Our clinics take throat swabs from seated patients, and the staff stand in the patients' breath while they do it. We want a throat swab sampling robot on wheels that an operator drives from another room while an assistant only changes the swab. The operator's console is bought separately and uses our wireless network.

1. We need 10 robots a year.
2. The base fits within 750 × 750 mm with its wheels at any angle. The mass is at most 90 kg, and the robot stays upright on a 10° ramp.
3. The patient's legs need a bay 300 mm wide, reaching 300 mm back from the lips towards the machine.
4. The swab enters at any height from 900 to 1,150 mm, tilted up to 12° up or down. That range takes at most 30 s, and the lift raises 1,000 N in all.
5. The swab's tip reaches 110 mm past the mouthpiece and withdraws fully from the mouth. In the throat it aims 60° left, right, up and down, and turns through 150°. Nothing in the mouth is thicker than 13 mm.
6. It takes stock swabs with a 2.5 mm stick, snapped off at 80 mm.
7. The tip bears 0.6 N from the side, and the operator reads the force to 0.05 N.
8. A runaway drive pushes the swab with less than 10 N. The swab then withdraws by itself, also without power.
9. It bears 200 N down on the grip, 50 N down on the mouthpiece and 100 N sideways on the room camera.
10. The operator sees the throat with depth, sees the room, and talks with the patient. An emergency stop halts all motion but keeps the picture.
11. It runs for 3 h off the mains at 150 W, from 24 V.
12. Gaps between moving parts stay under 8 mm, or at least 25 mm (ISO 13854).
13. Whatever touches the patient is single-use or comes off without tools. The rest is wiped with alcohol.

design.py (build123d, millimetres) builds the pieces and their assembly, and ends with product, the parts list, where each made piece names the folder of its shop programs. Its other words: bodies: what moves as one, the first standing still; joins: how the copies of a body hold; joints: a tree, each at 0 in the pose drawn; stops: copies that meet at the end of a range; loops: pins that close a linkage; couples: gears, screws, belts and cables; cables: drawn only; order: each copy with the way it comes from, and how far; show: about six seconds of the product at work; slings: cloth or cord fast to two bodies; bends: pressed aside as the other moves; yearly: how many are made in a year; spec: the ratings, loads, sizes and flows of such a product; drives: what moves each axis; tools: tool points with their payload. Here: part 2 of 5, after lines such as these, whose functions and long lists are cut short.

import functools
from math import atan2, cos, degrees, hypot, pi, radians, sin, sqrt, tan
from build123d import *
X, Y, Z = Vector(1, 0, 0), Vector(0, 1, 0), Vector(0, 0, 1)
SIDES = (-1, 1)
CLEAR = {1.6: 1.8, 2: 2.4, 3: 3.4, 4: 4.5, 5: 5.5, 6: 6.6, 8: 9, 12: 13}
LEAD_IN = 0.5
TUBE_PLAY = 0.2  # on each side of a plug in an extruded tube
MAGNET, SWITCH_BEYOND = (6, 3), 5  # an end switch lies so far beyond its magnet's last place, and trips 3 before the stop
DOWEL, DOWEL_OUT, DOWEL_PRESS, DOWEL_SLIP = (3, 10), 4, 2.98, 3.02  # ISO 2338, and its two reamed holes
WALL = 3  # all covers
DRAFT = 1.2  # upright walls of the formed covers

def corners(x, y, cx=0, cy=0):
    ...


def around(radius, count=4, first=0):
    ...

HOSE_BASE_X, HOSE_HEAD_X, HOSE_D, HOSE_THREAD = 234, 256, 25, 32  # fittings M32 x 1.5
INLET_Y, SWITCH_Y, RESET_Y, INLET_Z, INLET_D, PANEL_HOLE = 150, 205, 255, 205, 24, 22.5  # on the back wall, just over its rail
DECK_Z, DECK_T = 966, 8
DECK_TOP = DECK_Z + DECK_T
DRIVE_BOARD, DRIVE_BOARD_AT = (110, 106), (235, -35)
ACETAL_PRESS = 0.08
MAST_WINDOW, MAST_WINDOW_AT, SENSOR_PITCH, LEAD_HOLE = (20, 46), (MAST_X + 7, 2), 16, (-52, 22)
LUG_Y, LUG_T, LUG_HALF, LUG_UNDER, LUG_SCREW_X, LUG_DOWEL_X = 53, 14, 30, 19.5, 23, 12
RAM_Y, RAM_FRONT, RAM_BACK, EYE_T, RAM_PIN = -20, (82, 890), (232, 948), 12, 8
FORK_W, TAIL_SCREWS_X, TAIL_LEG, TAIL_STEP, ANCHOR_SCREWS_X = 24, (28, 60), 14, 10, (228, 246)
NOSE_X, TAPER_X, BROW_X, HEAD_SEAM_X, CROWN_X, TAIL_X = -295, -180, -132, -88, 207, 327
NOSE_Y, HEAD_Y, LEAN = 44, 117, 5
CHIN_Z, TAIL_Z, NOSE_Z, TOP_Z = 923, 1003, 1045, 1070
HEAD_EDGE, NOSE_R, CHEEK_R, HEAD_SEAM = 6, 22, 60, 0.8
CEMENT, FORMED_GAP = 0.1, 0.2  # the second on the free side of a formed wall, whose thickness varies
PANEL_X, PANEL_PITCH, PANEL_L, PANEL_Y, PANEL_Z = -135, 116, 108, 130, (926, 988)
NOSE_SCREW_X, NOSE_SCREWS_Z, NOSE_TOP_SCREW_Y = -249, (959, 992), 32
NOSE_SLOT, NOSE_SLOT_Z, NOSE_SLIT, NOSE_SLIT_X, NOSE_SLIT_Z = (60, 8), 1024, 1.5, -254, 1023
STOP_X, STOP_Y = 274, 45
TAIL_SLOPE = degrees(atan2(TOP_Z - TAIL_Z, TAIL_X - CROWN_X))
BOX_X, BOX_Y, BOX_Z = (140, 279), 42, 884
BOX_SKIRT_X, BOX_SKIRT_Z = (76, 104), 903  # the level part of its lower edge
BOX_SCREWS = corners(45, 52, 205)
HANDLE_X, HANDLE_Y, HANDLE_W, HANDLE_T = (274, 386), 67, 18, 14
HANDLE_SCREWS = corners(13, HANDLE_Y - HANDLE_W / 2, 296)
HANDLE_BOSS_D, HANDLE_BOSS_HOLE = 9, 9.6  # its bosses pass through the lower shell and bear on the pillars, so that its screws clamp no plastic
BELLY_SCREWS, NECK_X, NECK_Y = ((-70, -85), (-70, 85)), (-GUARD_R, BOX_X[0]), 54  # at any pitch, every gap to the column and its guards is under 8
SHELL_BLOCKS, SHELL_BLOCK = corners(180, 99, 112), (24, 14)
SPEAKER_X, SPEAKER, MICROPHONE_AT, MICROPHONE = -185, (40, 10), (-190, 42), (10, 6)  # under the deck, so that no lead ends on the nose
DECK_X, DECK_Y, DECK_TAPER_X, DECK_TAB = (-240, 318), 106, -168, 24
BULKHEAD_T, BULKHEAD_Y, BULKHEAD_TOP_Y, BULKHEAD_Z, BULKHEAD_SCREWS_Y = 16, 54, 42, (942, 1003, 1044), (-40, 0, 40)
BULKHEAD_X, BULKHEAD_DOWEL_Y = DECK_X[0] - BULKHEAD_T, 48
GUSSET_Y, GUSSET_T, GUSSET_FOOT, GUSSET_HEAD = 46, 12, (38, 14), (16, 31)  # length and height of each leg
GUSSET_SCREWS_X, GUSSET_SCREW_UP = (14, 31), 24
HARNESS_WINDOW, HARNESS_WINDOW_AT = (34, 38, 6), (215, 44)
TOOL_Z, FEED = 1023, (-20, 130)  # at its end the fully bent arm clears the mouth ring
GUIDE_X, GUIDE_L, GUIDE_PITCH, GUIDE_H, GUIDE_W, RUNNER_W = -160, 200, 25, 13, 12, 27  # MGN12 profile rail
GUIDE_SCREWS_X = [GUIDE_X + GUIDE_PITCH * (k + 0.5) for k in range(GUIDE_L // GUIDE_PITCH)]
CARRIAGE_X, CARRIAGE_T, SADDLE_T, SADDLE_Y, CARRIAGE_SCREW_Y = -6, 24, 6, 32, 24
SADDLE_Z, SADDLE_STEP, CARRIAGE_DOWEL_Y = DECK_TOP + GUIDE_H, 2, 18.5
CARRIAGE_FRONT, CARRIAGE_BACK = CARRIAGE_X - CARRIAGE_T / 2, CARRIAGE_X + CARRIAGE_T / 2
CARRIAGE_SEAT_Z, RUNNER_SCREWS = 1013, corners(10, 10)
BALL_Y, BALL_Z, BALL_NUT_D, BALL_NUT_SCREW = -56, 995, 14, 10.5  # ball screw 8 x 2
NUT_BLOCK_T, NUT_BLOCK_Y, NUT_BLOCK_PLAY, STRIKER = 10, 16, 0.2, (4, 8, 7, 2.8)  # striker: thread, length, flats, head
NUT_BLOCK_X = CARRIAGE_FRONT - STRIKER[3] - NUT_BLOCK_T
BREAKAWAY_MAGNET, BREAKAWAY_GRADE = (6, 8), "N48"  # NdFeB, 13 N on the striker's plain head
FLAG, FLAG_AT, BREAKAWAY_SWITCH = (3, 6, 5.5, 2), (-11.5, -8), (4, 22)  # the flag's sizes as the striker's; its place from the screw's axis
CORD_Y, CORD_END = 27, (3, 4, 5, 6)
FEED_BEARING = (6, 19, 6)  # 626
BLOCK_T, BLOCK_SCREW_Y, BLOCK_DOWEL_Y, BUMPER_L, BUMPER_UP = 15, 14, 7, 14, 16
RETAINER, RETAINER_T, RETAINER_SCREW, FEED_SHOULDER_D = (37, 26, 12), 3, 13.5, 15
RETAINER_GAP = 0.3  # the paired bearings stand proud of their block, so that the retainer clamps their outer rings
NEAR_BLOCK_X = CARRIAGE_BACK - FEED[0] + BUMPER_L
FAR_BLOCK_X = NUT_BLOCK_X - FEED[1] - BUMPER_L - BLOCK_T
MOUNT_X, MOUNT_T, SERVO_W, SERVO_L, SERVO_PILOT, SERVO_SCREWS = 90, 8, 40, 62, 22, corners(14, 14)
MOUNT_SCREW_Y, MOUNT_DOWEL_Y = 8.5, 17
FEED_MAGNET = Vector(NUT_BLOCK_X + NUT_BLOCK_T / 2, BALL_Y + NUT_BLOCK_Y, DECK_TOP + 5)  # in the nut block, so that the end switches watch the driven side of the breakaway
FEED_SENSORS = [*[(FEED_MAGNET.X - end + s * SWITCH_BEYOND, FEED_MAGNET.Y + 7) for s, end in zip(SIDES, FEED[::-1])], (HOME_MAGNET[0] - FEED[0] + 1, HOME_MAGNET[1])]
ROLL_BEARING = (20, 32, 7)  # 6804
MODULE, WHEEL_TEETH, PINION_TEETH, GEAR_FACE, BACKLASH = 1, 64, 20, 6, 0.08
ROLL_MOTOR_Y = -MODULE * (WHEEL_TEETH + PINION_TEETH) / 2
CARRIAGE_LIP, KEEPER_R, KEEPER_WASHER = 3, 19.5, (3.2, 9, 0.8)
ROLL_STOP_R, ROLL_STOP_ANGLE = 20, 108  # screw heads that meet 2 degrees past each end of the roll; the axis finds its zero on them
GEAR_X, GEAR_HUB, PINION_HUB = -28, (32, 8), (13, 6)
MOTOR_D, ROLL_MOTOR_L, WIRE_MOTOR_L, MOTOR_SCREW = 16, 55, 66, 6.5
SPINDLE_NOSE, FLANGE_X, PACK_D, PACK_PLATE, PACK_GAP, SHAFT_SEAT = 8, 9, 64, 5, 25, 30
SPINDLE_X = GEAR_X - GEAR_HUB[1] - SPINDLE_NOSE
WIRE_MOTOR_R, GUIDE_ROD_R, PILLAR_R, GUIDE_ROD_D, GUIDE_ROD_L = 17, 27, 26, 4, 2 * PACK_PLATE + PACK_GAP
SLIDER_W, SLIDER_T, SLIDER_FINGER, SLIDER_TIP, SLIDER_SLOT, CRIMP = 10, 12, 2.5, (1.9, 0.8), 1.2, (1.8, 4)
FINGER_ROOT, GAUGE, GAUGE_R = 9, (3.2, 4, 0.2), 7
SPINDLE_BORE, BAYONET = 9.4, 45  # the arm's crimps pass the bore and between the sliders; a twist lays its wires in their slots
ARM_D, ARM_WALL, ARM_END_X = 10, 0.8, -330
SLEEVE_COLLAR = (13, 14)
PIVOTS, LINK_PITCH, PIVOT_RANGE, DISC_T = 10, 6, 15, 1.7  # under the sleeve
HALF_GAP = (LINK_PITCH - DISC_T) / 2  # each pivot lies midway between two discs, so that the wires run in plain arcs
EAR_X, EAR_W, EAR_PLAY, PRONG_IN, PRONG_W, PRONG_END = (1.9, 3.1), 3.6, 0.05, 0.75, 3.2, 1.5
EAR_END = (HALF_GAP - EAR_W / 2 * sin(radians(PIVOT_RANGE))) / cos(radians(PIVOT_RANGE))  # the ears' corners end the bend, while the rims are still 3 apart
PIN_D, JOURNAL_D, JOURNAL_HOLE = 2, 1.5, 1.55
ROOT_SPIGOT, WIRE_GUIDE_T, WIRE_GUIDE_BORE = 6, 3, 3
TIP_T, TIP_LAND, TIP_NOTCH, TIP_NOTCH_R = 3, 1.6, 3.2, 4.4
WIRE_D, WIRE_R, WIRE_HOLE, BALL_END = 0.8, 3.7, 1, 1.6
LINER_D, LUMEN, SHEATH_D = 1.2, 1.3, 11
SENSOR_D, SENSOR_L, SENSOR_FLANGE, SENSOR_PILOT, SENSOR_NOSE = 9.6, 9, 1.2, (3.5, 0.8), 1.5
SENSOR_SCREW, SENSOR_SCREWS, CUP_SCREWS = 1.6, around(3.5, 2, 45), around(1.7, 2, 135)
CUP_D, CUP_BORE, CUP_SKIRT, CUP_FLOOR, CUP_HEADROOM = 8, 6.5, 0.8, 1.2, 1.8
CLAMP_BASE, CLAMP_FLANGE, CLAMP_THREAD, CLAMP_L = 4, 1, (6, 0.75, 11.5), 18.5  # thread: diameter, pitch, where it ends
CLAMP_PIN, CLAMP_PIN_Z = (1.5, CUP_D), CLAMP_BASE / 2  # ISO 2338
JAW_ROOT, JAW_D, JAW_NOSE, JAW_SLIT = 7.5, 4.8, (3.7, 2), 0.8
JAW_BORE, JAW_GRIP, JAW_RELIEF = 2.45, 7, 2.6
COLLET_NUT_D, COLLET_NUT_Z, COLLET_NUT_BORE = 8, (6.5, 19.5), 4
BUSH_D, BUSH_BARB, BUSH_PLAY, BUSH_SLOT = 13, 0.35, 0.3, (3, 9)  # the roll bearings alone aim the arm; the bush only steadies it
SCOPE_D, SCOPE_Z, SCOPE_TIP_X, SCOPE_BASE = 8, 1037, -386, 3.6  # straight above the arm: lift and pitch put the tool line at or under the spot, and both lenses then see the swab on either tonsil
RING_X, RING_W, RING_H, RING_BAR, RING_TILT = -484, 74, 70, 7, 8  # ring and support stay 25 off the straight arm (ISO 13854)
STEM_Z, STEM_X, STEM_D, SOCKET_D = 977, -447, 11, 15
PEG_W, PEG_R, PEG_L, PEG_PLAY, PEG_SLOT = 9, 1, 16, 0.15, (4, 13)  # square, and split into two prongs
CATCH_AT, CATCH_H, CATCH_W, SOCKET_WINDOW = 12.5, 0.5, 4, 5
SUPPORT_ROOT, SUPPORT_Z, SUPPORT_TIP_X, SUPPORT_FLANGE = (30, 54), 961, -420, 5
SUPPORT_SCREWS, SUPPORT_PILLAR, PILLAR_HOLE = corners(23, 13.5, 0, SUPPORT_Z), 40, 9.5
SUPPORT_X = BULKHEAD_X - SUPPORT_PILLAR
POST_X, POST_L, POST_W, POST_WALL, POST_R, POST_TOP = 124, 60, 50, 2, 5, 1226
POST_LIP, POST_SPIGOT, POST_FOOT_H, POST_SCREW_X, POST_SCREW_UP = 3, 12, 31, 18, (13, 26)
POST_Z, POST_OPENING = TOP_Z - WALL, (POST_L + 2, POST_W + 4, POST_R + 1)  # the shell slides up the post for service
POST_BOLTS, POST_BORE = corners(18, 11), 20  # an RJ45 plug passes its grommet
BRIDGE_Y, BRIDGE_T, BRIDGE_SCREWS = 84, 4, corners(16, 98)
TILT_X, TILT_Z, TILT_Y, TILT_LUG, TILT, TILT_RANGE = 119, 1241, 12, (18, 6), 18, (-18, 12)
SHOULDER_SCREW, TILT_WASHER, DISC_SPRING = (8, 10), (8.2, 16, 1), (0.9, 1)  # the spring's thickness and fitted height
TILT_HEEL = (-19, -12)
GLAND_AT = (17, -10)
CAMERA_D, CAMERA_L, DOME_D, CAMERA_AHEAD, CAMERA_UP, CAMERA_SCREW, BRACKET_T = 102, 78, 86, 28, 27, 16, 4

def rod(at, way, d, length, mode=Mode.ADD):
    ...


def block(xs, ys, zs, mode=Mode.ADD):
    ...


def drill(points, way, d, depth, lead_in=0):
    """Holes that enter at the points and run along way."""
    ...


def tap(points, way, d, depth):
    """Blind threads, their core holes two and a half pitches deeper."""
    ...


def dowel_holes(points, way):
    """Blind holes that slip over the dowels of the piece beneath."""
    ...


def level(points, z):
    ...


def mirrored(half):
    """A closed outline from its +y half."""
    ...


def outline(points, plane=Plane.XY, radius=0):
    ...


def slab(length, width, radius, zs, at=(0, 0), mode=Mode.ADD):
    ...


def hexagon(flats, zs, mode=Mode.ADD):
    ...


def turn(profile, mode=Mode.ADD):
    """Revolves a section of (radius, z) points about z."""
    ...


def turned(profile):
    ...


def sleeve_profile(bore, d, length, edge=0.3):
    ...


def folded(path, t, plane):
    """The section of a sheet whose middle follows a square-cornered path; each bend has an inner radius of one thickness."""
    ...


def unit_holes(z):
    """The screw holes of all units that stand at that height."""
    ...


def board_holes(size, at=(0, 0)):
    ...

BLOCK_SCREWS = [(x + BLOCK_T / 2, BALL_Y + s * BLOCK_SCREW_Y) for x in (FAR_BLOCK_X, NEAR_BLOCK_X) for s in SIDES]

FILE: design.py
MOUNT_SCREWS = [(MOUNT_X + MOUNT_T / 2, BALL_Y + s * MOUNT_SCREW_Y) for s in SIDES]
LUG_SCREWS, LUG_DOWELS = (corners(x, LUG_Y + LUG_T / 2) for x in (LUG_SCREW_X, LUG_DOWEL_X))
FEED_DOWELS = [(x, BALL_Y + s * y) for x, y in ((FAR_BLOCK_X + BLOCK_T / 2, BLOCK_DOWEL_Y), (NEAR_BLOCK_X + BLOCK_T / 2, BLOCK_DOWEL_Y), (MOUNT_X + MOUNT_T / 2, MOUNT_DOWEL_Y)) for s in SIDES]
GUIDE_DOWELS = [(x, -(GUIDE_W + DOWEL[0]) / 2) for x in (GUIDE_X + GUIDE_PITCH, GUIDE_X + GUIDE_L - GUIDE_PITCH)]  # the rail is pushed against them
BRIDGE_FEET = [(POST_X + x, y) for x, y in BRIDGE_SCREWS]
PILLARS = [*BELLY_SCREWS, *BOX_SCREWS, *HANDLE_SCREWS]
GUSSET_FEET = [(DECK_X[0] + x, s * GUSSET_Y) for s in SIDES for x in GUSSET_SCREWS_X]
FEED_SENSOR_SCREWS = [(x + s * SENSOR_PITCH / 2, y) for x, y in FEED_SENSORS for s in SIDES]


def tail_x(z):
    return TAIL_X + (TAIL_Z - z) * tan(radians(DRAFT))


def make_deck():
    """Its front edge is milled square, as the bulkhead's seat."""
    x0, x1 = DECK_X
    tab = tail_x(DECK_TOP) - WALL
    with BuildPart() as deck:
        extrude(outline(mirrored([(x1, DECK_Y), (DECK_TAPER_X, DECK_Y), (x0, BULKHEAD_Y + 4)]), radius=8), DECK_T)
        slab(2 * (tab - x1), DECK_TAB, 3, (0, DECK_T), (x1, 0))
        tap([(tab, 0, DECK_T / 2)], -X, 4, 10)
        slab(74, 56, 10, (0, DECK_T), (112, 6), Mode.SUBTRACT)
        slab(*HARNESS_WINDOW, (0, DECK_T), HARNESS_WINDOW_AT, Mode.SUBTRACT)
        drill(level([(x, 0) for x in GUIDE_SCREWS_X] + FEED_SENSOR_SCREWS + board_holes(DRIVE_BOARD, DRIVE_BOARD_AT), 0), Z, 3, DECK_T)
        drill(level(unit_holes(DECK_TOP) + BRIDGE_FEET, 0), Z, 4, DECK_T)
        drill(level(PILLARS, 0), Z, 5, DECK_T)
        drill(level(BLOCK_SCREWS + MOUNT_SCREWS + SHELL_BLOCKS + GUSSET_FEET, 0), Z, CLEAR[4], DECK_T)
        drill(level(LUG_SCREWS + [(x, RAM_Y) for x in ANCHOR_SCREWS_X], 0), Z, CLEAR[5], DECK_T)
        drill(level(LUG_DOWELS + FEED_DOWELS + GUIDE_DOWELS, 0), Z, DOWEL_PRESS, DECK_T)
        tap([(x0, y, DECK_T / 2) for y in BULKHEAD_SCREWS_Y], X, 4, 11)
        drill([(x0, s * BULKHEAD_DOWEL_Y, DECK_T / 2) for s in SIDES], X, DOWEL_PRESS, DOWEL[1] - DOWEL_OUT + 0.5)
    return deck.part


INSIDE_NOSE = NOSE_SCREW_X - BULKHEAD_X


def make_bulkhead():
    """Guides the arm, and holds endoscope, ring support and nose cover. Origin on the tool line, at its front face."""
    low, step, top = (z - TOOL_Z for z in BULKHEAD_Z)
    with BuildPart() as plate:
        half = [(BULKHEAD_Y, low), (BULKHEAD_Y, step), (BULKHEAD_TOP_Y, step + 14), (BULKHEAD_TOP_Y, top)]
        with BuildSketch(Plane.YZ) as face:
            add(outline(half + [(-y, z) for y, z in reversed(half)], radius=6.5))
            with Locations((0, DECK_TOP + 20 - TOOL_Z)):
                RectangleRounded(66, 26, 8, mode=Mode.SUBTRACT)
        extrude(amount=BULKHEAD_T)
        drill([(0, 0, 0)], X, BUSH_D, BULKHEAD_T, LEAD_IN)
        drill([(0, 0, SCOPE_Z - TOOL_Z)], X, SCOPE_D + 0.1, BULKHEAD_T)
        drill([(BULKHEAD_T / 2, 0, top)], -Z, 3, BULKHEAD_Z[2] - SCOPE_Z)
        drill([(0, y, DECK_Z + DECK_T / 2 - TOOL_Z) for y in BULKHEAD_SCREWS_Y], X, CLEAR[4], BULKHEAD_T)
        drill([(0, s * GUSSET_Y, DECK_TOP + GUSSET_SCREW_UP - TOOL_Z) for s in SIDES], X, CLEAR[4], BULKHEAD_T)
        drill([(0, s * BULKHEAD_DOWEL_Y, DECK_Z + DECK_T / 2 - TOOL_Z) for s in SIDES], X, DOWEL_SLIP, BULKHEAD_T)
        drill([(0, y, z - TOOL_Z) for y, z in SUPPORT_SCREWS], X, 4, BULKHEAD_T)
        for s in SIDES:
            tap([(INSIDE_NOSE, s * BULKHEAD_Y, z - TOOL_Z) for z in NOSE_SCREWS_Z], Y * -s, 3, 8)
            tap([(INSIDE_NOSE, s * NOSE_TOP_SCREW_Y, top)], -Z, 3, 8)
    return plate.part


def make_gusset():
    """Holds the bulkhead square to the deck's face: 50 N on the mouth ring pulls 220 N on its upper screw. Origin in the corner between the two."""
    (length, toe), (nose, height) = GUSSET_FOOT, GUSSET_HEAD
    with BuildPart() as gusset:
        extrude(outline([(0, 0), (length, 0), (length, toe), (nose, height), (0, height)], Plane.XZ), GUSSET_T / 2, both=True)
        tap([(x, 0, 0) for x in GUSSET_SCREWS_X], Z, 4, 10)
        tap([(0, 0, GUSSET_SCREW_UP)], X, 4, 11)
    return gusset.part


BUSH_L, BUSH_NECK = BULKHEAD_T + 2.5, (BUSH_D - 0.04, BULKHEAD_T + 0.1)
BUSH_PROFILE = [(ARM_D / 2 + BUSH_PLAY, BUSH_L - 0.3), (ARM_D / 2 + BUSH_PLAY, -2), (8, -2), (8, 0), (BUSH_D / 2 + BUSH_BARB, 0), (BUSH_D / 2 + BUSH_BARB, BUSH_L - 2), (BUSH_D / 2 - 0.3, BUSH_L), (ARM_D / 2 + BUSH_PLAY + 0.3, BUSH_L)]


def make_guide_bush():
    """Snaps into the bulkhead with the barb on its rear end, which two slots part into four fingers."""
    d, length = BUSH_NECK
    with BuildPart() as bush:
        turn(BUSH_PROFILE)
        turn([(d / 2, 0), (BUSH_D, 0), (BUSH_D, length), (d / 2, length)], Mode.SUBTRACT)
        with Locations((0, 0, BUSH_L)), PolarLocations(0, 2, angular_range=180):
            Box(2 * BUSH_D, *BUSH_SLOT, align=(Align.CENTER, Align.CENTER, Align.MAX), mode=Mode.SUBTRACT)
    return bush.part


def make_screw_block():
    """Carries the ball screw at either end. Origin on the screw's axis, at its front face."""
    low = DECK_TOP - BALL_Z
    with BuildPart() as holder:
        half = [(19, low), (19, 7), (6, BUMPER_UP + 5)]
        extrude(outline(half + [(-y, z) for y, z in reversed(half)], Plane.YZ), BLOCK_T)
        drill([(BLOCK_T, 0, 0)], -X, FEED_BEARING[1], 2 * FEED_BEARING[2] - RETAINER_GAP, 0.3)
        drill([(0, 0, 0)], X, FEED_SHOULDER_D, BLOCK_T)
        drill([(0, 0, BUMPER_UP), *[(0, s * RETAINER_SCREW, 0) for s in SIDES]], X, 3, BLOCK_T)
        tap([(BLOCK_T / 2, s * BLOCK_SCREW_Y, low) for s in SIDES], Z, 4, 10)
        dowel_holes([(BLOCK_T / 2, s * BLOCK_DOWEL_Y, low) for s in SIDES], Z)
    return holder.part


def make_bearing_retainer():
    """Clamps the paired bearings in the near block against the feed's thrust; its two screws are tightened evenly to 0.5 N m."""
    with BuildPart() as retainer:
        slab(*RETAINER, (0, RETAINER_T))
        drill([(0, 0, 0)], Z, FEED_SHOULDER_D, RETAINER_T)
        drill([(s * RETAINER_SCREW, 0, 0) for s in SIDES], Z, CLEAR[3], RETAINER_T)
    return retainer.part


def make_motor_mount():
    low = DECK_TOP - BALL_Z
    with BuildPart() as mount:
        half = [(SERVO_W / 2, low), (SERVO_W / 2, SERVO_W / 2 - 2), (SERVO_W / 2 - 2, SERVO_W / 2)]
        extrude(outline(half + [(-y, z) for y, z in reversed(half)], Plane.YZ), MOUNT_T)
        drill([(MOUNT_T, 0, 0)], -X, SERVO_PILOT, MOUNT_T, LEAD_IN)
        drill([(0, y, z) for y, z in SERVO_SCREWS], X, CLEAR[3], MOUNT_T)
        tap([(MOUNT_T / 2, s * MOUNT_SCREW_Y, low) for s in SIDES], Z, 4, 9.5)
        dowel_holes([(MOUNT_T / 2, s * MOUNT_DOWEL_Y, low) for s in SIDES], Z)
    return mount.part


def make_nut_block():
    """Carries the ball nut, and its two feet on the deck keep that from turning. It pushes the carriage back, but draws it toward the patient
    only by a magnet of 13 N on its striker, against the return reel's 6 N and the slide's drag. The magnet lets go when the feed pushes the swab
    with about 4.5 N (1.7 nose up, 7.3 nose down), and the reel then draws the swab out of the mouth. Origin on the screw's axis, at its front face."""
    low = DECK_TOP + NUT_BLOCK_PLAY - BALL_Z
    with BuildPart() as holder:
        half = [(NUT_BLOCK_Y, low), (NUT_BLOCK_Y, 5), (4, BUMPER_UP + 5)]
        with BuildSketch(Plane.YZ):
            add(outline(half + [(-y, z) for y, z in reversed(half)]))
            with Locations((0, low)):
                RectangleRounded(20, 14, 3.2, mode=Mode.SUBTRACT)  # passes over a lug screw's head
        extrude(amount=NUT_BLOCK_T)
        drill([(0, 0, 0)], X, BALL_NUT_D, NUT_BLOCK_T, LEAD_IN)
        drill([(0, *FLAG_AT), *[(0, s * BALL_NUT_SCREW, 0) for s in SIDES]], X, 3, NUT_BLOCK_T)
        drill([(0, 0, BUMPER_UP)], X, STRIKER[0], NUT_BLOCK_T)
        drill([FEED_MAGNET - Vector(NUT_BLOCK_X, BALL_Y, BALL_Z)], -Y, MAGNET[0] - 0.2, MAGNET[1])
    return holder.part


SADDLE_L = CARRIAGE_T + 5
CORD_AT = Vector(CARRIAGE_X + SADDLE_L / 2, CORD_Y, SADDLE_Z + SADDLE_T / 2)


def make_saddle():
    """Its step bears on the runner's reference side, and the return reel's cord pulls at its back."""
    with BuildPart() as saddle:
        slab(SADDLE_L, 2 * SADDLE_Y, 3, (-SADDLE_STEP, SADDLE_T))
        block((-CARRIAGE_T, CARRIAGE_T), (-RUNNER_W / 2, SADDLE_Y), (-SADDLE_STEP, 0), Mode.SUBTRACT)
        drill(level(RUNNER_SCREWS, 0), Z, CLEAR[3], SADDLE_T)
        drill(level(RUNNER_SCREWS, SADDLE_T), -Z, 6, 3.2)
        drill([(0, s * CARRIAGE_SCREW_Y, SADDLE_T) for s in SIDES], -Z, 4, SADDLE_T + SADDLE_STEP)
        drill([(0, s * CARRIAGE_DOWEL_Y, SADDLE_T) for s in SIDES], -Z, DOWEL_PRESS, SADDLE_T + SADDLE_STEP)
        tap([CORD_AT - Vector(CARRIAGE_X, 0, SADDLE_Z)], -X, CORD_END[0], 6)
    return saddle.part


ROLL_KEEPERS = around(KEEPER_R, 2, 90)
ROLL_STOPS = [(s * ROLL_STOP_R * sin(radians(ROLL_STOP_ANGLE)), ROLL_STOP_R * cos(radians(ROLL_STOP_ANGLE))) for s in SIDES]


def make_carriage():
    """Holds the roll bearings, the roll motor and the breakaway's magnet and switch; the ball screw passes it freely. Origin on the tool line, at its front face."""
    base, nut, seat_z = SADDLE_Z + SADDLE_T - TOOL_Z, BALL_Z - TOOL_Z, CARRIAGE_SEAT_Z - TOOL_Z
    with BuildPart() as carriage:
        shape = [(SADDLE_Y, base), (SADDLE_Y, 10), (12, 24), (-12, 24), (-30, 14), (-52, 14), (BALL_Y - 16, -10), (BALL_Y - 16, nut - 12), (BALL_Y + 16, nut - 12), (BALL_Y + 19, base)]
        extrude(outline(shape, Plane.YZ, 4.2), CARRIAGE_T)
        drill([(CARRIAGE_T, 0, 0)], -X, ROLL_BEARING[1], CARRIAGE_T - CARRIAGE_LIP, LEAD_IN)
        drill([(0, 0, 0)], X, 29, CARRIAGE_T)
        drill([(CARRIAGE_T, ROLL_MOTOR_Y, 0)], -X, MOTOR_D + 0.2, CARRIAGE_T - CARRIAGE_LIP)
        drill([(0, ROLL_MOTOR_Y, 0)], X, 7, CARRIAGE_LIP)
        drill([(0, ROLL_MOTOR_Y, s * MOTOR_SCREW) for s in SIDES], X, CLEAR[2], CARRIAGE_LIP)
        drill([(0, BALL_Y, nut)], X, BALL_NUT_D + 2, CARRIAGE_T)
        drill([(0, BALL_Y, nut + BUMPER_UP)], X, BREAKAWAY_MAGNET[0] + 0.1, BREAKAWAY_MAGNET[1])
        drill([(0, BALL_Y + FLAG_AT[0], nut + FLAG_AT[1])], X, BREAKAWAY_SWITCH[0] + 0.1, CARRIAGE_T)
        dowel_holes([(CARRIAGE_T / 2, s * CARRIAGE_DOWEL_Y, base) for s in SIDES], Z)
        tap([(CARRIAGE_T, y, z) for y, z in ROLL_KEEPERS], -X, 3, 7)
        tap([(0, y, z) for y, z in ROLL_STOPS], X, 3, 6)
        screws = [(CARRIAGE_T / 2, s * CARRIAGE_SCREW_Y, seat_z) for s in SIDES]
        drill(screws, Z, 8, 40)
        drill(screws, -Z, CLEAR[4], seat_z - base)
    return carriage.part


# ---- Roll and wire drive: each piece's z lies along the tool line and points to the rear

ROLL_FLAT = 1
FLANGE_Z = FLANGE_X - SPINDLE_X
SPINDLE_PROFILE = [(ARM_D / 2 + 0.5, 0), (ROLL_BEARING[0] / 2 - LEAD_IN, 0), (ROLL_BEARING[0] / 2, LEAD_IN), (ROLL_BEARING[0] / 2, CARRIAGE_BACK - SPINDLE_X), (11.5, CARRIAGE_BACK - SPINDLE_X), (11.5, FLANGE_Z),
                   (PACK_D / 2, FLANGE_Z), (PACK_D / 2, FLANGE_Z + PACK_PLATE), (SPINDLE_BORE / 2, FLANGE_Z + PACK_PLATE), (SPINDLE_BORE / 2, SHAFT_SEAT), (ARM_D / 2 + 0.04, SHAFT_SEAT), (ARM_D / 2 + 0.04, 0.5)]


def make_spindle():
    r = ROLL_BEARING[0] / 2
    with BuildPart() as spindle:
        turn(SPINDLE_PROFILE)
        block((r - ROLL_FLAT, r), (-r, r), (0, SPINDLE_NOSE + GEAR_HUB[1]), Mode.SUBTRACT)
        drill([(0, 0, SPINDLE_NOSE / 2)], Y, 4, r)
        drill(level(around(GUIDE_ROD_R), FLANGE_Z), Z, GUIDE_ROD_D + 0.1, PACK_PLATE)
        drill(level(around(PILLAR_R, first=45), FLANGE_Z), Z, 3, PACK_PLATE)
    return spindle.part


SPACER_L = CARRIAGE_T - CARRIAGE_LIP - 2 * ROLL_BEARING[2]
SPACER_PROFILE = sleeve_profile(28, ROLL_BEARING[1] - 0.1, SPACER_L)


def make_bearing_spacer():
    return turned(SPACER_PROFILE)


def gear_teeth(teeth):
    """The outline of a spur gear: 20 degree involute flanks, a tooth centred on +x."""
    pitch_r = MODULE * teeth / 2
    base, tip, root = pitch_r * cos(radians(20)), pitch_r + MODULE, pitch_r - 1.25 * MODULE

    def half_width(r):
        roll = sqrt(max(r / base, 1) ** 2 - 1)
        return (pi * MODULE / 2 - BACKLASH) / (2 * pitch_r) + tan(radians(20)) - radians(20) - roll + atan2(roll, 1)

    def at(r, side, tooth=0):
        angle = 2 * pi * tooth / teeth + side * half_width(r)
        return (r * cos(angle), r * sin(angle))

    with BuildLine() as tooth:
        ThreePointArc(at(root, -1), at(pitch_r, -1), at(tip, -1))
        Line(at(tip, -1), at(tip, 1))
        ThreePointArc(at(tip, 1), at(pitch_r, 1), at(root, 1))
        Line(at(root, 1), at(root, -1, 1))
    return Face(Wire([edge.rotate(Axis.Z, 360 * k / teeth) for k in range(teeth) for edge in tooth.edges()]))


def gear_blank(teeth, bore, hub, boss=0):
    """The turned section of a gear: teeth from z = 0, the hub before them, a boss behind."""
    tip = MODULE * (teeth / 2 + 1)
    behind = [(11.75, GEAR_FACE), (11.75, GEAR_FACE + boss)] if boss else []
    return [(bore / 2, -hub[1]), (hub[0] / 2 - 0.5, -hub[1]), (hub[0] / 2, 0.5 - hub[1]), (hub[0] / 2, 0), (tip, 0), (tip, GEAR_FACE), *behind, (bore / 2, GEAR_FACE + boss)]


WHEEL_PROFILE = gear_blank(WHEEL_TEETH, ROLL_BEARING[0], GEAR_HUB, CARRIAGE_FRONT + CARRIAGE_LIP - GEAR_X - GEAR_FACE)
PINION_PROFILE = gear_blank(PINION_TEETH, 3, PINION_HUB)


def gear(teeth, profile, hub, set_screw):
    with BuildPart() as wheel:
        turn(profile)
        block((-50, 50), (-50, 50), (0, GEAR_FACE), Mode.SUBTRACT)
        extrude(gear_teeth(teeth), GEAR_FACE)
        drill([(0, 0, 0)], Z, 2 * profile[0][0], GEAR_FACE)
        drill([(0, 0, -hub[1] / 2)], X, set_screw, hub[0] / 2)
    return wheel.part


def make_roll_gear():
    with BuildPart() as wheel:
        add(gear(WHEEL_TEETH, WHEEL_PROFILE, GEAR_HUB, 4))
        drill([(0, ROLL_STOP_R, 0)], Z, 3, GEAR_FACE)
    return wheel.part


def make_roll_pinion():
    return gear(PINION_TEETH, PINION_PROFILE, PINION_HUB, 3)


WIRE_MOTOR_SCREWS = [(x - s * MOTOR_SCREW * y / WIRE_MOTOR_R, y + s * MOTOR_SCREW * x / WIRE_MOTOR_R) for x, y in around(WIRE_MOTOR_R) for s in SIDES]
MOTOR_SCREW_BORE, MOTOR_SCREW_SINK = 4.4, 2.2  # DIN 974-1 counterbore for M2


def make_motor_plate():
    with BuildPart() as plate:
        rod((0, 0, 0), Z, PACK_D, PACK_PLATE)
        drill(level([(0, 0), *around(WIRE_MOTOR_R)], 0), Z, 7, PACK_PLATE)
        drill(level(around(GUIDE_ROD_R), 0), Z, GUIDE_ROD_D + 0.1, PACK_PLATE)
        drill(level(around(PILLAR_R, first=45), 0), Z, CLEAR[3], PACK_PLATE)
        drill(level(WIRE_MOTOR_SCREWS, 0), Z, CLEAR[2], PACK_PLATE)
        drill(level(WIRE_MOTOR_SCREWS, 0), Z, MOTOR_SCREW_BORE, MOTOR_SCREW_SINK)
    return plate.part


SLOT_OUT = WIRE_R + WIRE_D / 2 + 0.05


def make_wire_slider():
    """The nut of one wire motor: the wire swings sideways into the slot in its finger, with the crimp behind it, and a rod guides its outer end.
    The finger is the spring of the wire's load cell: 20 N strain the gauge on its back by 0.008 %, and 150 N stress it to 85 MPa."""
    with BuildPart() as slider:
        half = [(PACK_D / 2 - 1, SLIDER_W / 2 - 2), (GUIDE_ROD_R + 1, SLIDER_W / 2), (10, SLIDER_W / 2), SLIDER_TIP]
        extrude(outline(mirrored(half)), SLIDER_T)
        drill([(WIRE_MOTOR_R, 0, 0)], Z, 6, SLIDER_T)
        drill([(GUIDE_ROD_R, 0, 0)], Z, GUIDE_ROD_D + 0.1, SLIDER_T)
        block((0, FINGER_ROOT), (-SLIDER_W, SLIDER_W), (SLIDER_FINGER, SLIDER_T), Mode.SUBTRACT)
        block((SLOT_OUT - SLIDER_SLOT, SLOT_OUT), (WIRE_R - SLOT_OUT, SLIDER_W), (0, SLIDER_FINGER), Mode.SUBTRACT)
    return slider.part


# ---- Snake arm: each piece's z points to the tip

ARM_L = SPINDLE_X + SHAFT_SEAT - ARM_END_X
LINK_FRONT = HALF_GAP + DISC_T
PRONG_OUT = EAR_X[0] - EAR_PLAY


def make_arm_shaft():
    with BuildPart() as shaft:
        rod((0, 0, 0), Z, ARM_D, ARM_L)
        drill([(0, 0, 0)], Z, ARM_D - 2 * ARM_WALL, ARM_L)
    return shaft.part


SLEEVE_COLLAR_PROFILE = sleeve_profile(ARM_D + 0.1, *SLEEVE_COLLAR, 0.7)


def make_sleeve_collar():
    return turned(SLEEVE_COLLAR_PROFILE)


def link_ears(face_z):
    """Two ears on the face, which carry the pins of the next link along x."""
    pivot = face_z + HALF_GAP
    for s in SIDES:
        block([s * x for x in EAR_X], (-EAR_W / 2, EAR_W / 2), (face_z, pivot + EAR_END))
    drill([(-ARM_D / 2, 0, pivot)], X, PIN_D, ARM_D)


def link_prongs():
    """Two prongs on either side of the liner, which turn along y on the pins of the link behind."""
    for s in SIDES:
        block((-PRONG_W / 2, PRONG_W / 2), (s * PRONG_IN, s * PRONG_OUT), (-PRONG_END, HALF_GAP))
    drill([(0, -ARM_D / 2, 0)], Y, JOURNAL_HOLE, ARM_D)


def link_ways(z0, z1):
    drill([(0, 0, z0)], Z, LUMEN, z1 - z0)
    drill(level(around(WIRE_R), z0), Z, WIRE_HOLE, z1 - z0)


ROOT_SPIGOT_D = ARM_D - 2 * ARM_WALL - 0.06


def notched_plug(z0, z1, notch):
    """Fits the shaft's bore, with a round notch for each wire."""
    rod((0, 0, z0), Z, ROOT_SPIGOT_D, z1 - z0)
    drill(level(around(WIRE_R - WIRE_HOLE / 2 - 0.1 + notch / 2), z0), Z, notch, z1 - z0)


def make_root_link():
    with BuildPart() as link:
        notched_plug(-ROOT_SPIGOT, 0, 2.6)
        rod((0, 0, 0), Z, ARM_D, DISC_T)
        link_ears(DISC_T)
        link_ways(-ROOT_SPIGOT, DISC_T)
    return link.part


def make_wire_guide():
    """Keeps the wires apart and in order where they leave the shaft."""
    with BuildPart() as guide:
        notched_plug(0, WIRE_GUIDE_T, 1.6)
        drill([(0, 0, 0)], Z, WIRE_GUIDE_BORE, WIRE_GUIDE_T)
    return guide.part


def make_link():
    with BuildPart() as link:
        rod((0, 0, HALF_GAP), Z, ARM_D, DISC_T)
        link_prongs()
        link_ears(LINK_FRONT)
        link_ways(HALF_GAP, LINK_FRONT)
    return link.part


def make_tip_link():
    """The wires' ball ends lie in the notches of a land, on whose pilot the force sensor is screwed."""
    face = HALF_GAP + TIP_T
    with BuildPart() as link:
        rod((0, 0, HALF_GAP), Z, ARM_D, TIP_T + TIP_LAND)
        rod((0, 0, face + TIP_LAND), Z, *SENSOR_PILOT)
        drill(level(around(TIP_NOTCH_R), face), Z, TIP_NOTCH, TIP_LAND)
        link_prongs()
        link_ways(HALF_GAP, face + TIP_LAND + SENSOR_PILOT[1])
        drill(level(SENSOR_SCREWS, HALF_GAP), Z, SENSOR_SCREW, TIP_T + TIP_LAND)
    return link.part


PIN_SEAT, PIN_L = EAR_X[1] - EAR_X[0], EAR_X[1] - PRONG_IN
PIN_PROFILE = [(0, 0), (PIN_D / 2 - 0.01, 0), (PIN_D / 2 - 0.01, -PIN_SEAT), (JOURNAL_D / 2, -PIN_SEAT), (JOURNAL_D / 2, 0.1 - PIN_L), (JOURNAL_D / 2 - 0.1, -PIN_L), (0, -PIN_L)]

def make_pivot_pin():
    """Its shoulder stops on the prong, its outer end is laser-welded to the ear, and a drive wire runs across that end."""
    return turned(PIN_PROFILE)


CUP_L = CUP_FLOOR + CUP_HEADROOM + CLAMP_BASE
CUP_PROFILE = [(0, 0), (CUP_BORE / 2, 0), (CUP_BORE / 2, -CUP_SKIRT), (CUP_D / 2, -CUP_SKIRT), (CUP_D / 2, CUP_L), (CUP_BORE / 2, CUP_L), (CUP_BORE / 2, CUP_FLOOR), (0, CUP_FLOOR)]


def make_sensor_cup():
    """Piloted and screwed on the sensor's live end, it holds the clamp and touches nothing else. The sensor needs no stop: the nut's 0.2 N m
    and the 40 N at which a stick slips lie within its range, and it bears five times as much."""
    with BuildPart() as cup:
        turn(CUP_PROFILE)
        drill(level(CUP_SCREWS, 0), Z, CLEAR[SENSOR_SCREW], CUP_FLOOR)
        drill([(-CUP_D / 2, 0, CUP_L - CLAMP_BASE + CLAMP_PIN_Z)], X, *CLAMP_PIN)
    return cup.part


CLAMP_NECK, CLAMP_BASE_R = CLAMP_BASE + CLAMP_FLANGE, (CUP_BORE + ACETAL_PRESS) / 2
CLAMP_PROFILE = [(0, 0), (CLAMP_BASE_R - 0.3, 0), (CLAMP_BASE_R, 0.3), (CLAMP_BASE_R, CLAMP_BASE), (CUP_D / 2, CLAMP_BASE), (CUP_D / 2, CLAMP_NECK),
                 (CLAMP_THREAD[0] / 2, CLAMP_NECK), (CLAMP_THREAD[0] / 2, CLAMP_THREAD[2] - 0.6), (JAW_D / 2, CLAMP_THREAD[2]), (JAW_D / 2, CLAMP_L - JAW_NOSE[1]), (JAW_NOSE[0] / 2, CLAMP_L), (0, CLAMP_L)]
CLAMP_RELIEF, JAW_MOUTH = 1.3, 0.3


def make_swab_clamp():
    """A collet that the stick slides into with about 1 N, down to the cross pin that keys it to the cup against twist and pull.
    Half a turn of its nut, through the sleeve's film, holds the stick with 20 to 40 N."""
    with BuildPart() as clamp:
        turn(CLAMP_PROFILE)
        turn([(JAW_D / 2, CLAMP_NECK), (ARM_D, CLAMP_NECK), (ARM_D, CLAMP_NECK + CLAMP_RELIEF), (JAW_D / 2, CLAMP_NECK + CLAMP_RELIEF)], Mode.SUBTRACT)
        drill([(0, 0, 0)], Z, JAW_RELIEF, CLAMP_L - JAW_GRIP)
        drill([(0, 0, CLAMP_L)], -Z, JAW_BORE, JAW_GRIP, JAW_MOUTH)
        drill([(-CUP_D / 2, 0, CLAMP_PIN_Z)], X, CLAMP_PIN[0] - 0.05, CUP_D)
        block((-JAW_SLIT / 2, JAW_SLIT / 2), (-ARM_D, ARM_D), (JAW_ROOT, CLAMP_L), Mode.SUBTRACT)
    return clamp.part


COLLET_NUT_L, COLLET_NUT_THREAD = COLLET_NUT_Z[1] - COLLET_NUT_Z[0], CLAMP_THREAD[2] + 2 - COLLET_NUT_Z[0]
COLLET_CONE = [CLAMP_L - COLLET_NUT_Z[0] - JAW_NOSE[1] * (d - JAW_NOSE[0]) / (JAW_D - JAW_NOSE[0]) for d in (JAW_D, COLLET_NUT_BORE)]
COLLET_CORE = CLAMP_THREAD[0] - CLAMP_THREAD[1]
COLLET_NUT_PROFILE = [(COLLET_CORE / 2, 0), (COLLET_NUT_D / 2 - 0.3, 0), (COLLET_NUT_D / 2, 0.3), (COLLET_NUT_D / 2, COLLET_CONE[0] - 1), (3, COLLET_NUT_L), (COLLET_NUT_BORE / 2, COLLET_NUT_L),
                      (COLLET_NUT_BORE / 2, COLLET_CONE[1]), (JAW_D / 2, COLLET_CONE[0]), (COLLET_CORE / 2, COLLET_CONE[0] - 0.4)]


def make_collet_nut():
    """Knurled; its 15 degree cone closes the jaws."""
    with BuildPart() as part:
        turn(COLLET_NUT_PROFILE)
        drill([(0, 0, 0)], Z, CLAMP_THREAD[0], COLLET_NUT_THREAD)
    return part.part


# ---- Head covers: origin on the column's axis at the head's underside

HEAD_H = TOP_Z - CHIN_Z
TAIL_WAY = Vector(sin(radians(TAIL_SLOPE)), 0, cos(radians(TAIL_SLOPE)))
STOP_AT = Vector(STOP_X, STOP_Y, TOP_Z - (STOP_X - CROWN_X) * tan(radians(TAIL_SLOPE)))
NOSE_SEAT_Y, NOSE_SEAT_Z, NOSE_HEAD_HOLE = BULKHEAD_Y + 9, BULKHEAD_Z[2] + 4, 6.4


def side_y(z):
    return HEAD_Y - (z - CHIN_Z) * tan(radians(LEAN))


@functools.cache
def head_skin():
    wide = HEAD_Y + 12
    cheek_x = TAPER_X + (wide - HEAD_Y) * (TAPER_X - NOSE_X) / (HEAD_Y - NOSE_Y)
    tail = tail_x(CHIN_Z)
    with BuildPart() as skin:
        plan = mirrored([(tail + 10, wide), (cheek_x, wide), (NOSE_X, NOSE_Y)])
        extrude(outline(plan), HEAD_H)
        draft(skin.faces().filter_by(Axis.Z, reverse=True), Plane.XY, DRAFT)
        fillet([e for e in skin.edges() if e.center().X < NOSE_X + 5 and abs(e.center().Z - HEAD_H / 2) < 1], NOSE_R)
        front = [(-HEAD_Y, 0), (HEAD_Y, 0), (side_y(TOP_Z), HEAD_H), (-side_y(TOP_Z), HEAD_H)]
        extrude(outline(front, Plane.YZ), tail + 20, both=True, mode=Mode.INTERSECT)
        fillet([e for e in skin.edges() if abs(e.center().X - TAPER_X) < 20 and abs(e.center().Z - HEAD_H / 2) < 1], CHEEK_R)
        fall = (TOP_Z - NOSE_Z) / (BROW_X - NOSE_X)
        side = [(NOSE_X - 10, 0), (tail, 0), (TAIL_X, TAIL_Z - CHIN_Z), (CROWN_X, HEAD_H), (BROW_X, HEAD_H), (NOSE_X - 10, NOSE_Z - CHIN_Z - 10 * fall)]
        extrude(outline(side, Plane.XZ), wide, both=True, mode=Mode.INTERSECT)
        fillet([e for e in skin.edges() if e.bounding_box().min.Z > 1 or e.center().X > TAIL_X and e.center().Z > 1], HEAD_EDGE)
    return skin.part


@functools.cache
def head_shell():
    with BuildPart() as shell:
        add(head_skin())
        offset(amount=-WALL, openings=shell.faces().sort_by(Axis.Z)[0])
    return shell.part


def make_head_shell():
    with BuildPart() as shell:
        add(head_shell())
        split(bisect_by=Plane.YZ.offset(HEAD_SEAM_X + HEAD_SEAM / 2))
        split(bisect_by=Plane.XY.offset(WALL + FORMED_GAP))
        slab(*POST_OPENING, (HEAD_H - 2 * WALL, HEAD_H), (POST_X, 0), Mode.SUBTRACT)
        drill([STOP_AT - Z * CHIN_Z + TAIL_WAY], -TAIL_WAY, PANEL_HOLE, 2 * WALL)
        drill([(TAIL_X + 2, 0, DECK_Z + DECK_T / 2 - CHIN_Z)], -X, CLEAR[4], 2 * WALL)
    return shell.part


def panel_section():
    """The section of a raised side panel on the +y side."""
    low, high = PANEL_Z
    return [(side_y(low) + FORMED_GAP, low - CHIN_Z), (PANEL_Y - 2, low - CHIN_Z), (PANEL_Y, low + 2 - CHIN_Z), (PANEL_Y, high - 3 - CHIN_Z), (PANEL_Y - 3, high - CHIN_Z), (side_y(high) + FORMED_GAP, high - CHIN_Z)]


def panel(length):
    low, high = (z - CHIN_Z for z in PANEL_Z)
    with BuildPart() as part:
        extrude(outline(panel_section(), Plane.YZ), length / 2, both=True)
        block((WALL - length / 2, length / 2 - WALL), (0, PANEL_Y - WALL), (low + WALL + 1, high - WALL - 1), Mode.SUBTRACT)
    return part.part


NOSE_BACK_X = HEAD_SEAM_X - HEAD_SEAM / 2
SHORT_PANEL_L, NOSE_PANEL_L = PANEL_X + PANEL_L - NOSE_BACK_X - HEAD_SEAM, NOSE_BACK_X - PANEL_X


def make_side_panel():
    return panel(PANEL_L)


def make_short_panel():
    return panel(SHORT_PANEL_L)


def make_nose_panel():
    return panel(NOSE_PANEL_L)


def nose_opening():
    """For the arm and the endoscope, drawn in y and z about the tool line."""
    with BuildSketch() as opening:
        with Locations((0, NOSE_SLOT_Z - TOOL_Z)):
            SlotOverall(*NOSE_SLOT)
        Circle(SLEEVE_COLLAR[0] / 2 + 1)
        with Locations((0, (SCOPE_Z - TOOL_Z) / 2)):
            SlotCenterToCenter(SCOPE_Z - TOOL_Z, SCOPE_D + 1.2, rotation=90)
    return opening.sketch


def nose_screw_holes(d, side, top):
    """Outward from a width and a height, for the six screws of the nose."""
    for s in SIDES:
        drill([(NOSE_SCREW_X, s * side, z - CHIN_Z) for z in NOSE_SCREWS_Z], Y * s, d, 30)
        drill([(NOSE_SCREW_X, s * NOSE_TOP_SCREW_Y, top - CHIN_Z)], Z, d, 20)


def make_nose_cover():
    slit = NOSE_SLIT_Z - CHIN_Z
    with BuildPart() as nose:
        add(head_shell())
        split(bisect_by=Plane.YZ.offset(NOSE_BACK_X), keep=Keep.BOTTOM)
        split(bisect_by=Plane.XY.offset(WALL + CEMENT))
        nose_screw_holes(NOSE_HEAD_HOLE, NOSE_SEAT_Y, NOSE_SEAT_Z)
        drill([(NOSE_X, y, z - CHIN_Z) for y, z in SUPPORT_SCREWS], X, PILLAR_HOLE, 2 * WALL)
        extrude(Plane((NOSE_X, 0, TOOL_Z - CHIN_Z), x_dir=Y, z_dir=X) * nose_opening(), 10, mode=Mode.SUBTRACT)
        block((NOSE_X, NOSE_SLIT_X), (-HEAD_Y, HEAD_Y), (slit, slit + NOSE_SLIT), Mode.SUBTRACT)
    return nose.part


def make_nose_frame():
    """An arch, cemented into the nose cover, that fits over the bulkhead."""
    _, step, top = (z - CHIN_Z for z in BULKHEAD_Z)
    half = [(BULKHEAD_Y + 0.25, 0), (BULKHEAD_Y + 0.25, step + 1), (BULKHEAD_TOP_Y + 0.5, step + 15), (BULKHEAD_TOP_Y + 0.5, top)]
    with BuildPart() as frame:
        add(head_skin())
        offset(amount=-WALL - CEMENT)
        block((BULKHEAD_X, DECK_X[0]), (-HEAD_Y, HEAD_Y), (BULKHEAD_Z[0] - CHIN_Z, HEAD_H), Mode.INTERSECT)
        extrude(outline(half + [(-y, z) for y, z in reversed(half)], Plane.YZ), -NOSE_X, both=True, mode=Mode.SUBTRACT)
        nose_screw_holes(CLEAR[3], BULKHEAD_Y, BULKHEAD_Z[2])
        nose_screw_holes(NOSE_HEAD_HOLE, NOSE_SEAT_Y, NOSE_SEAT_Z)
        for s in SIDES:
            for z in NOSE_SCREWS_Z:  # the seats run out to the front, where the wall beside them would be too thin to print
                block((BULKHEAD_X, NOSE_SCREW_X), (s * NOSE_SEAT_Y, s * HEAD_Y), [z - CHIN_Z + i * NOSE_HEAD_HOLE / 2 for i in SIDES], Mode.SUBTRACT)
    return frame.part


def make_chin_plate():
    with BuildPart() as plate:
        extrude(head_skin().faces().sort_by(Axis.Z)[0], WALL, dir=Z)
        split(bisect_by=Plane.YZ.offset(NOSE_BACK_X), keep=Keep.BOTTOM)
        slab(2 * (NECK_X[0] - NOSE_BACK_X), 2 * NECK_Y - 1, 2, (0, WALL), (NOSE_BACK_X, 0))  # a tongue up to the neck guard
        drill([(SPEAKER_X + x, y, 0) for x, y in [(0, 0), *around(7, 6), *around(14, 10)]], Z, 3, WALL)
        drill([(*MICROPHONE_AT, 0)], Z, 3, WALL)
    return plate.part


def make_lower_shell():
    front, back = HEAD_SEAM_X + HEAD_SEAM / 2, TAIL_X + 1.6
    inner = BOX_Y - WALL
    with BuildPart() as shell:
        slab(2 * (back - front), 2 * HEAD_Y, HEAD_EDGE, (0, WALL), (front, 0))
        split(bisect_by=Plane.YZ.offset(front))
        neck = mirrored([(BOX_X[1] - WALL, inner), (NECK_X[1], inner), (NECK_X[1], NECK_Y), (front - 10, NECK_Y)])
        extrude(outline(neck, radius=4), WALL, mode=Mode.SUBTRACT)
        drill(level([*BELLY_SCREWS, *BOX_SCREWS], 0), Z, CLEAR[5], WALL)
        drill(level(HANDLE_SCREWS, 0), Z, HANDLE_BOSS_HOLE, WALL)
        drill(level(SHELL_BLOCKS, 0), Z, 9, WALL)  # for the key to the head shell's screws
    return shell.part


def make_actuator_box():
    """Covers the pitch actuator from below, and takes the hose. Its front flange carries the bellows, and two skirts that lap the rear guard at any pitch."""
    x0, x1 = BOX_X
    depth, hem = BOX_Z - CHIN_Z, BOX_SKIRT_Z - CHIN_Z
    with BuildPart() as box:
        block(BOX_X, (-BOX_Y, BOX_Y), (depth, 0))
        fillet(box.edges().filter_by(Axis.Z).group_by(Axis.X)[-1], 5)
        side = [(BOX_SKIRT_X[0], 0), (BOX_SKIRT_X[0], hem), (BOX_SKIRT_X[1], hem), (x0, depth), (x0 + WALL, depth), (x0 + WALL, 0)]
        extrude(outline(side, Plane.XZ), NECK_Y + WALL, both=True)
        for x in sorted({x for x, _ in BOX_SCREWS}):
            slab(20, 2 * BOX_SCREWS[-1][1] + 16, 6, (-WALL, 0), (x, 0))
        block((x0, x1 - WALL), (WALL - BOX_Y, BOX_Y - WALL), (depth + WALL, 0), Mode.SUBTRACT)
        block((BOX_SKIRT_X[0], x0), (-NECK_Y, NECK_Y), (depth, 0), Mode.SUBTRACT)
        drill(level(BOX_SCREWS, 0), -Z, CLEAR[5], WALL)
        drill([(HOSE_HEAD_X, 0, depth)], Z, HOSE_THREAD + 0.5, WALL)
    return box.part


HANDLE_EDGE = 2


def make_handle():
    x0, x1 = HANDLE_X
    y, inner = HANDLE_Y, HANDLE_Y - HANDLE_W
    with BuildPart() as handle:
        half = [(x1, y - 16), (x1 - 16, y), (x0, y), (x0, inner), (x1 - HANDLE_W - 8, inner), (x1 - HANDLE_W, inner - 8)]
        extrude(outline(mirrored(half), radius=7), -HANDLE_T)
        chamfer(handle.edges().group_by(Axis.Z)[0] + handle.edges().group_by(Axis.Z)[-1], HANDLE_EDGE)
        with BuildSketch(), Locations(*HANDLE_SCREWS):
            Circle(HANDLE_BOSS_D / 2)
        extrude(amount=WALL)
        drill(level(HANDLE_SCREWS, WALL), -Z, CLEAR[5], HANDLE_T + WALL)
    return handle.part


INSERT = (5, 8)  # heat-set M4: outside, length


def make_shell_block():
    """Cemented into the head shell."""
    length, height = SHELL_BLOCK
    wall = [side_y(z) - WALL / cos(radians(LEAN)) - SHELL_BLOCKS[-1][1] for z in (DECK_TOP, DECK_TOP + height)]
    with BuildPart() as part:
        extrude(outline([(-6, 0), (wall[0], 0), (wall[1], height), (-6, height)], Plane.YZ), length / 2, both=True)
        drill([(0, 0, 0)], Z, INSERT[0], INSERT[1] + 3)
    return part.part


# ---- Mouth ring: origin on the axis of its stem

CATCH_RAMP = 2 * CATCH_H


def make_ring_support():
    """Stands on four pillars that pass through the nose cover. Origin at its back face."""
    tip, stem = SUPPORT_TIP_X - SUPPORT_X, STEM_X - SUPPORT_X
    with BuildPart() as support:
        with BuildSketch(Plane.YZ):
            with Locations((0, SUPPORT_Z - STEM_Z)):
                RectangleRounded(SUPPORT_SCREWS[-1][0] * 2 + 12, SUPPORT_ROOT[1] + 4, 12)
        extrude(amount=-SUPPORT_FLANGE)
        with BuildSketch(Plane.YZ.offset(-SUPPORT_FLANGE)):
            with Locations((0, SUPPORT_Z - STEM_Z)):
                RectangleRounded(*SUPPORT_ROOT, 10)
        with BuildSketch(Plane.YZ.offset(tip)):
            with Locations((0, -1)):
                RectangleRounded(15, 14, 6.5)
        loft()
        rod((tip, 0, 0), -X, STEM_D, tip - stem)
        with BuildSketch(Plane.YZ.offset(stem)):
            RectangleRounded(PEG_W, PEG_W, PEG_R)
        extrude(amount=-PEG_L)
        chamfer(support.edges().group_by(Axis.X)[0], 0.6)
        bead = stem - CATCH_AT
        half = [(bead + CATCH_RAMP, PEG_W / 2), (bead, PEG_W / 2 + CATCH_H), (bead - CATCH_RAMP, PEG_W / 2)]
        extrude(outline(mirrored(half)), CATCH_W / 2, both=True)  # a bead on each prong, with 27 degree ramps both ways
        with BuildSketch(Plane.XY.offset(-PEG_W)):
            with Locations((stem - PEG_L, 0)):
                SlotOverall(2 * PEG_SLOT[1], PEG_SLOT[0])
        extrude(amount=2 * PEG_W, mode=Mode.SUBTRACT)
        drill([(0, y, z - STEM_Z) for y, z in SUPPORT_SCREWS], -X, CLEAR[4], SUPPORT_FLANGE)
    return support.part


def make_mouth_ring():
    """Smoothed and sealed. It snaps onto the square peg of the support, and pulls off with about 18 N to be disinfected; a window through
    the socket's end takes the peg's beads and lets it rinse through. Origin at its socket's mouth."""
    depth, catch = PEG_L + 0.5, CATCH_AT - CATCH_RAMP * (1 - PEG_PLAY / CATCH_H)
    centre = Vector(RING_X - STEM_X, 0, TOOL_Z - STEM_Z)
    plane = Plane(centre, x_dir=Y, z_dir=(cos(radians(RING_TILT)), 0, sin(radians(RING_TILT))))
    foot = centre - plane.y_dir * (RING_H / 2)
    with BuildPart() as ring:
        with BuildSketch(plane):
            Ellipse((RING_W + RING_BAR) / 2, (RING_H + RING_BAR) / 2)
            Ellipse((RING_W - RING_BAR) / 2, (RING_H - RING_BAR) / 2, mode=Mode.SUBTRACT)
        extrude(amount=RING_BAR / 2 - 0.5, both=True)
        fillet(ring.edges().filter_by(GeomType.ELLIPSE), 2.4)
        rod((0, 0, 0), -X, SOCKET_D, PEG_L + 8)
        with Locations((-PEG_L - 8, 0, 0)):
            Sphere(SOCKET_D / 2 - 0.1)
        knob = Vector(-PEG_L - 8, 0, 1)
        for at, half_width, half_thickness in ((knob, 5.5, 4.5), (foot, 14, 2.6)):
            with BuildSketch(Plane(at, x_dir=Y, z_dir=foot - knob)):
                Ellipse(half_width, half_thickness)
        loft()
        with BuildSketch(Plane.YZ):
            RectangleRounded(PEG_W + 2 * PEG_PLAY, PEG_W + 2 * PEG_PLAY, PEG_R)
        extrude(amount=-depth, mode=Mode.SUBTRACT)
        block((-depth, -catch), (-SOCKET_D, SOCKET_D), (-SOCKET_WINDOW / 2, SOCKET_WINDOW / 2), Mode.SUBTRACT)
    return ring.part


# ---- Camera post: origin on its axis

BRIDGE_H, POST_H = POST_Z - DECK_TOP, POST_TOP - POST_LIP - POST_Z
TILT_FACE_Y, TILT_HOLE = TILT_Y - TILT_WASHER[2], SHOULDER_SCREW[0] + 0.1
POST_PLUG = (POST_L - 2 * (POST_WALL + TUBE_PLAY), POST_W - 2 * (POST_WALL + TUBE_PLAY), POST_R - POST_WALL + 0.5)


def make_bridge():
    """Spans the tool's way, and carries the post and the shell's roof."""
    y, low, high = BRIDGE_Y - BRIDGE_T / 2, BRIDGE_T / 2, BRIDGE_H - BRIDGE_T / 2
    with BuildPart() as bridge:
        extrude(folded([(-DECK_Y, low), (-y, low), (-y, high), (y, high), (y, low), (DECK_Y, low)], BRIDGE_T, Plane.YZ), POST_L / 2, both=True)
        drill(level(BRIDGE_SCREWS, 0), Z, CLEAR[4], BRIDGE_T)
        drill(level(POST_BOLTS, BRIDGE_H), -Z, 4, BRIDGE_T)
        drill([(0, 0, BRIDGE_H)], -Z, POST_BORE, BRIDGE_T)
    return bridge.part


def make_post_foot():
    with BuildPart() as foot:
        slab(*POST_PLUG, (0, POST_FOOT_H))
        drill([(0, 0, 0)], Z, POST_BORE, POST_FOOT_H)
        drill(level(POST_BOLTS, 0), Z, CLEAR[4], POST_FOOT_H)
        for s in SIDES:
            tap([(i * POST_SCREW_X, s * POST_PLUG[1] / 2, z) for i in SIDES for z in POST_SCREW_UP], Y * -s, 3, 6)
    return foot.part


def make_post():
    with BuildPart() as post:
        slab(POST_L, POST_W, POST_R, (0, POST_H))
        slab(POST_L - 2 * POST_WALL, POST_W - 2 * POST_WALL, POST_R - POST_WALL, (0, POST_H), mode=Mode.SUBTRACT)
        for s in SIDES:
            drill([(i * POST_SCREW_X, s * POST_W / 2, z) for i in SIDES for z in POST_SCREW_UP] + [(0, s * POST_W / 2, POST_H - POST_SPIGOT / 2)], Y * -s, CLEAR[3], POST_WALL)
    return post.part


def make_post_cap():
    x, z = TILT_X - POST_X, TILT_Z - POST_TOP
    width, thickness = TILT_LUG
    with BuildPart() as cap:
        slab(POST_L, POST_W, POST_R, (-POST_LIP, 0))
        slab(*POST_PLUG, (-POST_LIP - POST_SPIGOT, -POST_LIP))
        slab(width, thickness, 1, (0, z + width / 2), (x, TILT_FACE_Y - thickness / 2))
        drill([(x, TILT_FACE_Y, z)], -Y, 6, thickness)
        drill([(*GLAND_AT, 0)], -Z, 12, POST_LIP + POST_SPIGOT)
        for s in SIDES:
            tap([(0, s * POST_PLUG[1] / 2, -POST_LIP - POST_SPIGOT / 2)], Y * -s, 3, 6)
    return cap.part


def make_camera_bracket():
    """Origin on the tilt axis; the camera lies toward -x of its flange."""
    middle = BRACKET_T / 2
    most = radians(TILT + TILT_RANGE[1])
    toe = (TILT_Z - POST_TOP - 9 * cos(most)) / sin(most)  # meets the post's cap at the end of the tilt
    low, high, heel = CAMERA_UP - CAMERA_SCREW - 8, CAMERA_UP + CAMERA_SCREW + 8, POST_TOP - TILT_Z  # the heel stands on the cap when the camera is level
    with BuildPart() as bracket:
        extrude(folded([(middle - CAMERA_AHEAD, -TILT_Y - 9), (middle - CAMERA_AHEAD, middle), (toe + 1, middle)], BRACKET_T, Plane.XY.offset(heel)), high - heel, dir=Z)
        shape = [(-CAMERA_AHEAD - 1, low), (TILT_HEEL[0], low), (TILT_HEEL[0], heel), (TILT_HEEL[1], heel), (-7, -9), (toe, -9), (toe, -3), (-12, high), (-CAMERA_AHEAD - 1, high)]
        extrude(outline(shape, Plane.XZ), 40, both=True, mode=Mode.INTERSECT)
        drill([(0, 0, 0)], Y, TILT_HOLE, BRACKET_T)
        drill([(-CAMERA_AHEAD, -TILT_Y, CAMERA_UP + s * CAMERA_SCREW) for s in SIDES], X, CLEAR[4], BRACKET_T)
    return bracket.part


# ---- Bought parts

CAP_HEAD, BUTTON_HEAD = {1.6: 3, 2: 3.8, 3: 5.5, 4: 7, 5: 8.5, 6: 10, 8: 13}, {3: 5.7, 4: 7.6, 5: 9.5, 6: 10.5}
KEY = {1.6: 1.5, 2: 1.5, 3: 2.5, 4: 3, 5: 4, 6: 5, 8: 6}


def shank(d, length):
    return [(d / 2, 0), (d / 2, 0.12 * d - length), (0.38 * d, -length), (0, -length)]


@functools.cache
def cap_screw(d, length):
    r = CAP_HEAD[d] / 2
    with BuildPart() as screw:
        turn([(0, d), (0.9 * r, d), (r, 0.9 * d), (r, 0), *shank(d, length)])
        hexagon(KEY[d], (0.45 * d, d), Mode.SUBTRACT)
    return screw.part


@functools.cache
def button_screw(d, length):
    r, h = BUTTON_HEAD[d] / 2, 0.55 * d
    with BuildPart() as screw:
        turn([(0, h), (0.45 * r, h), (0.75 * r, 0.7 * h), (0.92 * r, 0.4 * h), (r, 0.15 * h), (r, 0), *shank(d, length)])
        hexagon(0.62 * d, (0.4 * h, h), Mode.SUBTRACT)
    return screw.part


def set_screw(d, length):
    with BuildPart() as screw:
        turn([(0, 0), *shank(d, length)])
        hexagon(d / 2, (-0.45 * d, 0), Mode.SUBTRACT)
    return screw.part


def hexagon_bolt(d, length, flats, head):
    with BuildPart() as bolt:
        hexagon(flats, (0, head))
        turn([(0, 0), *shank(d, length)])
    return bolt.part
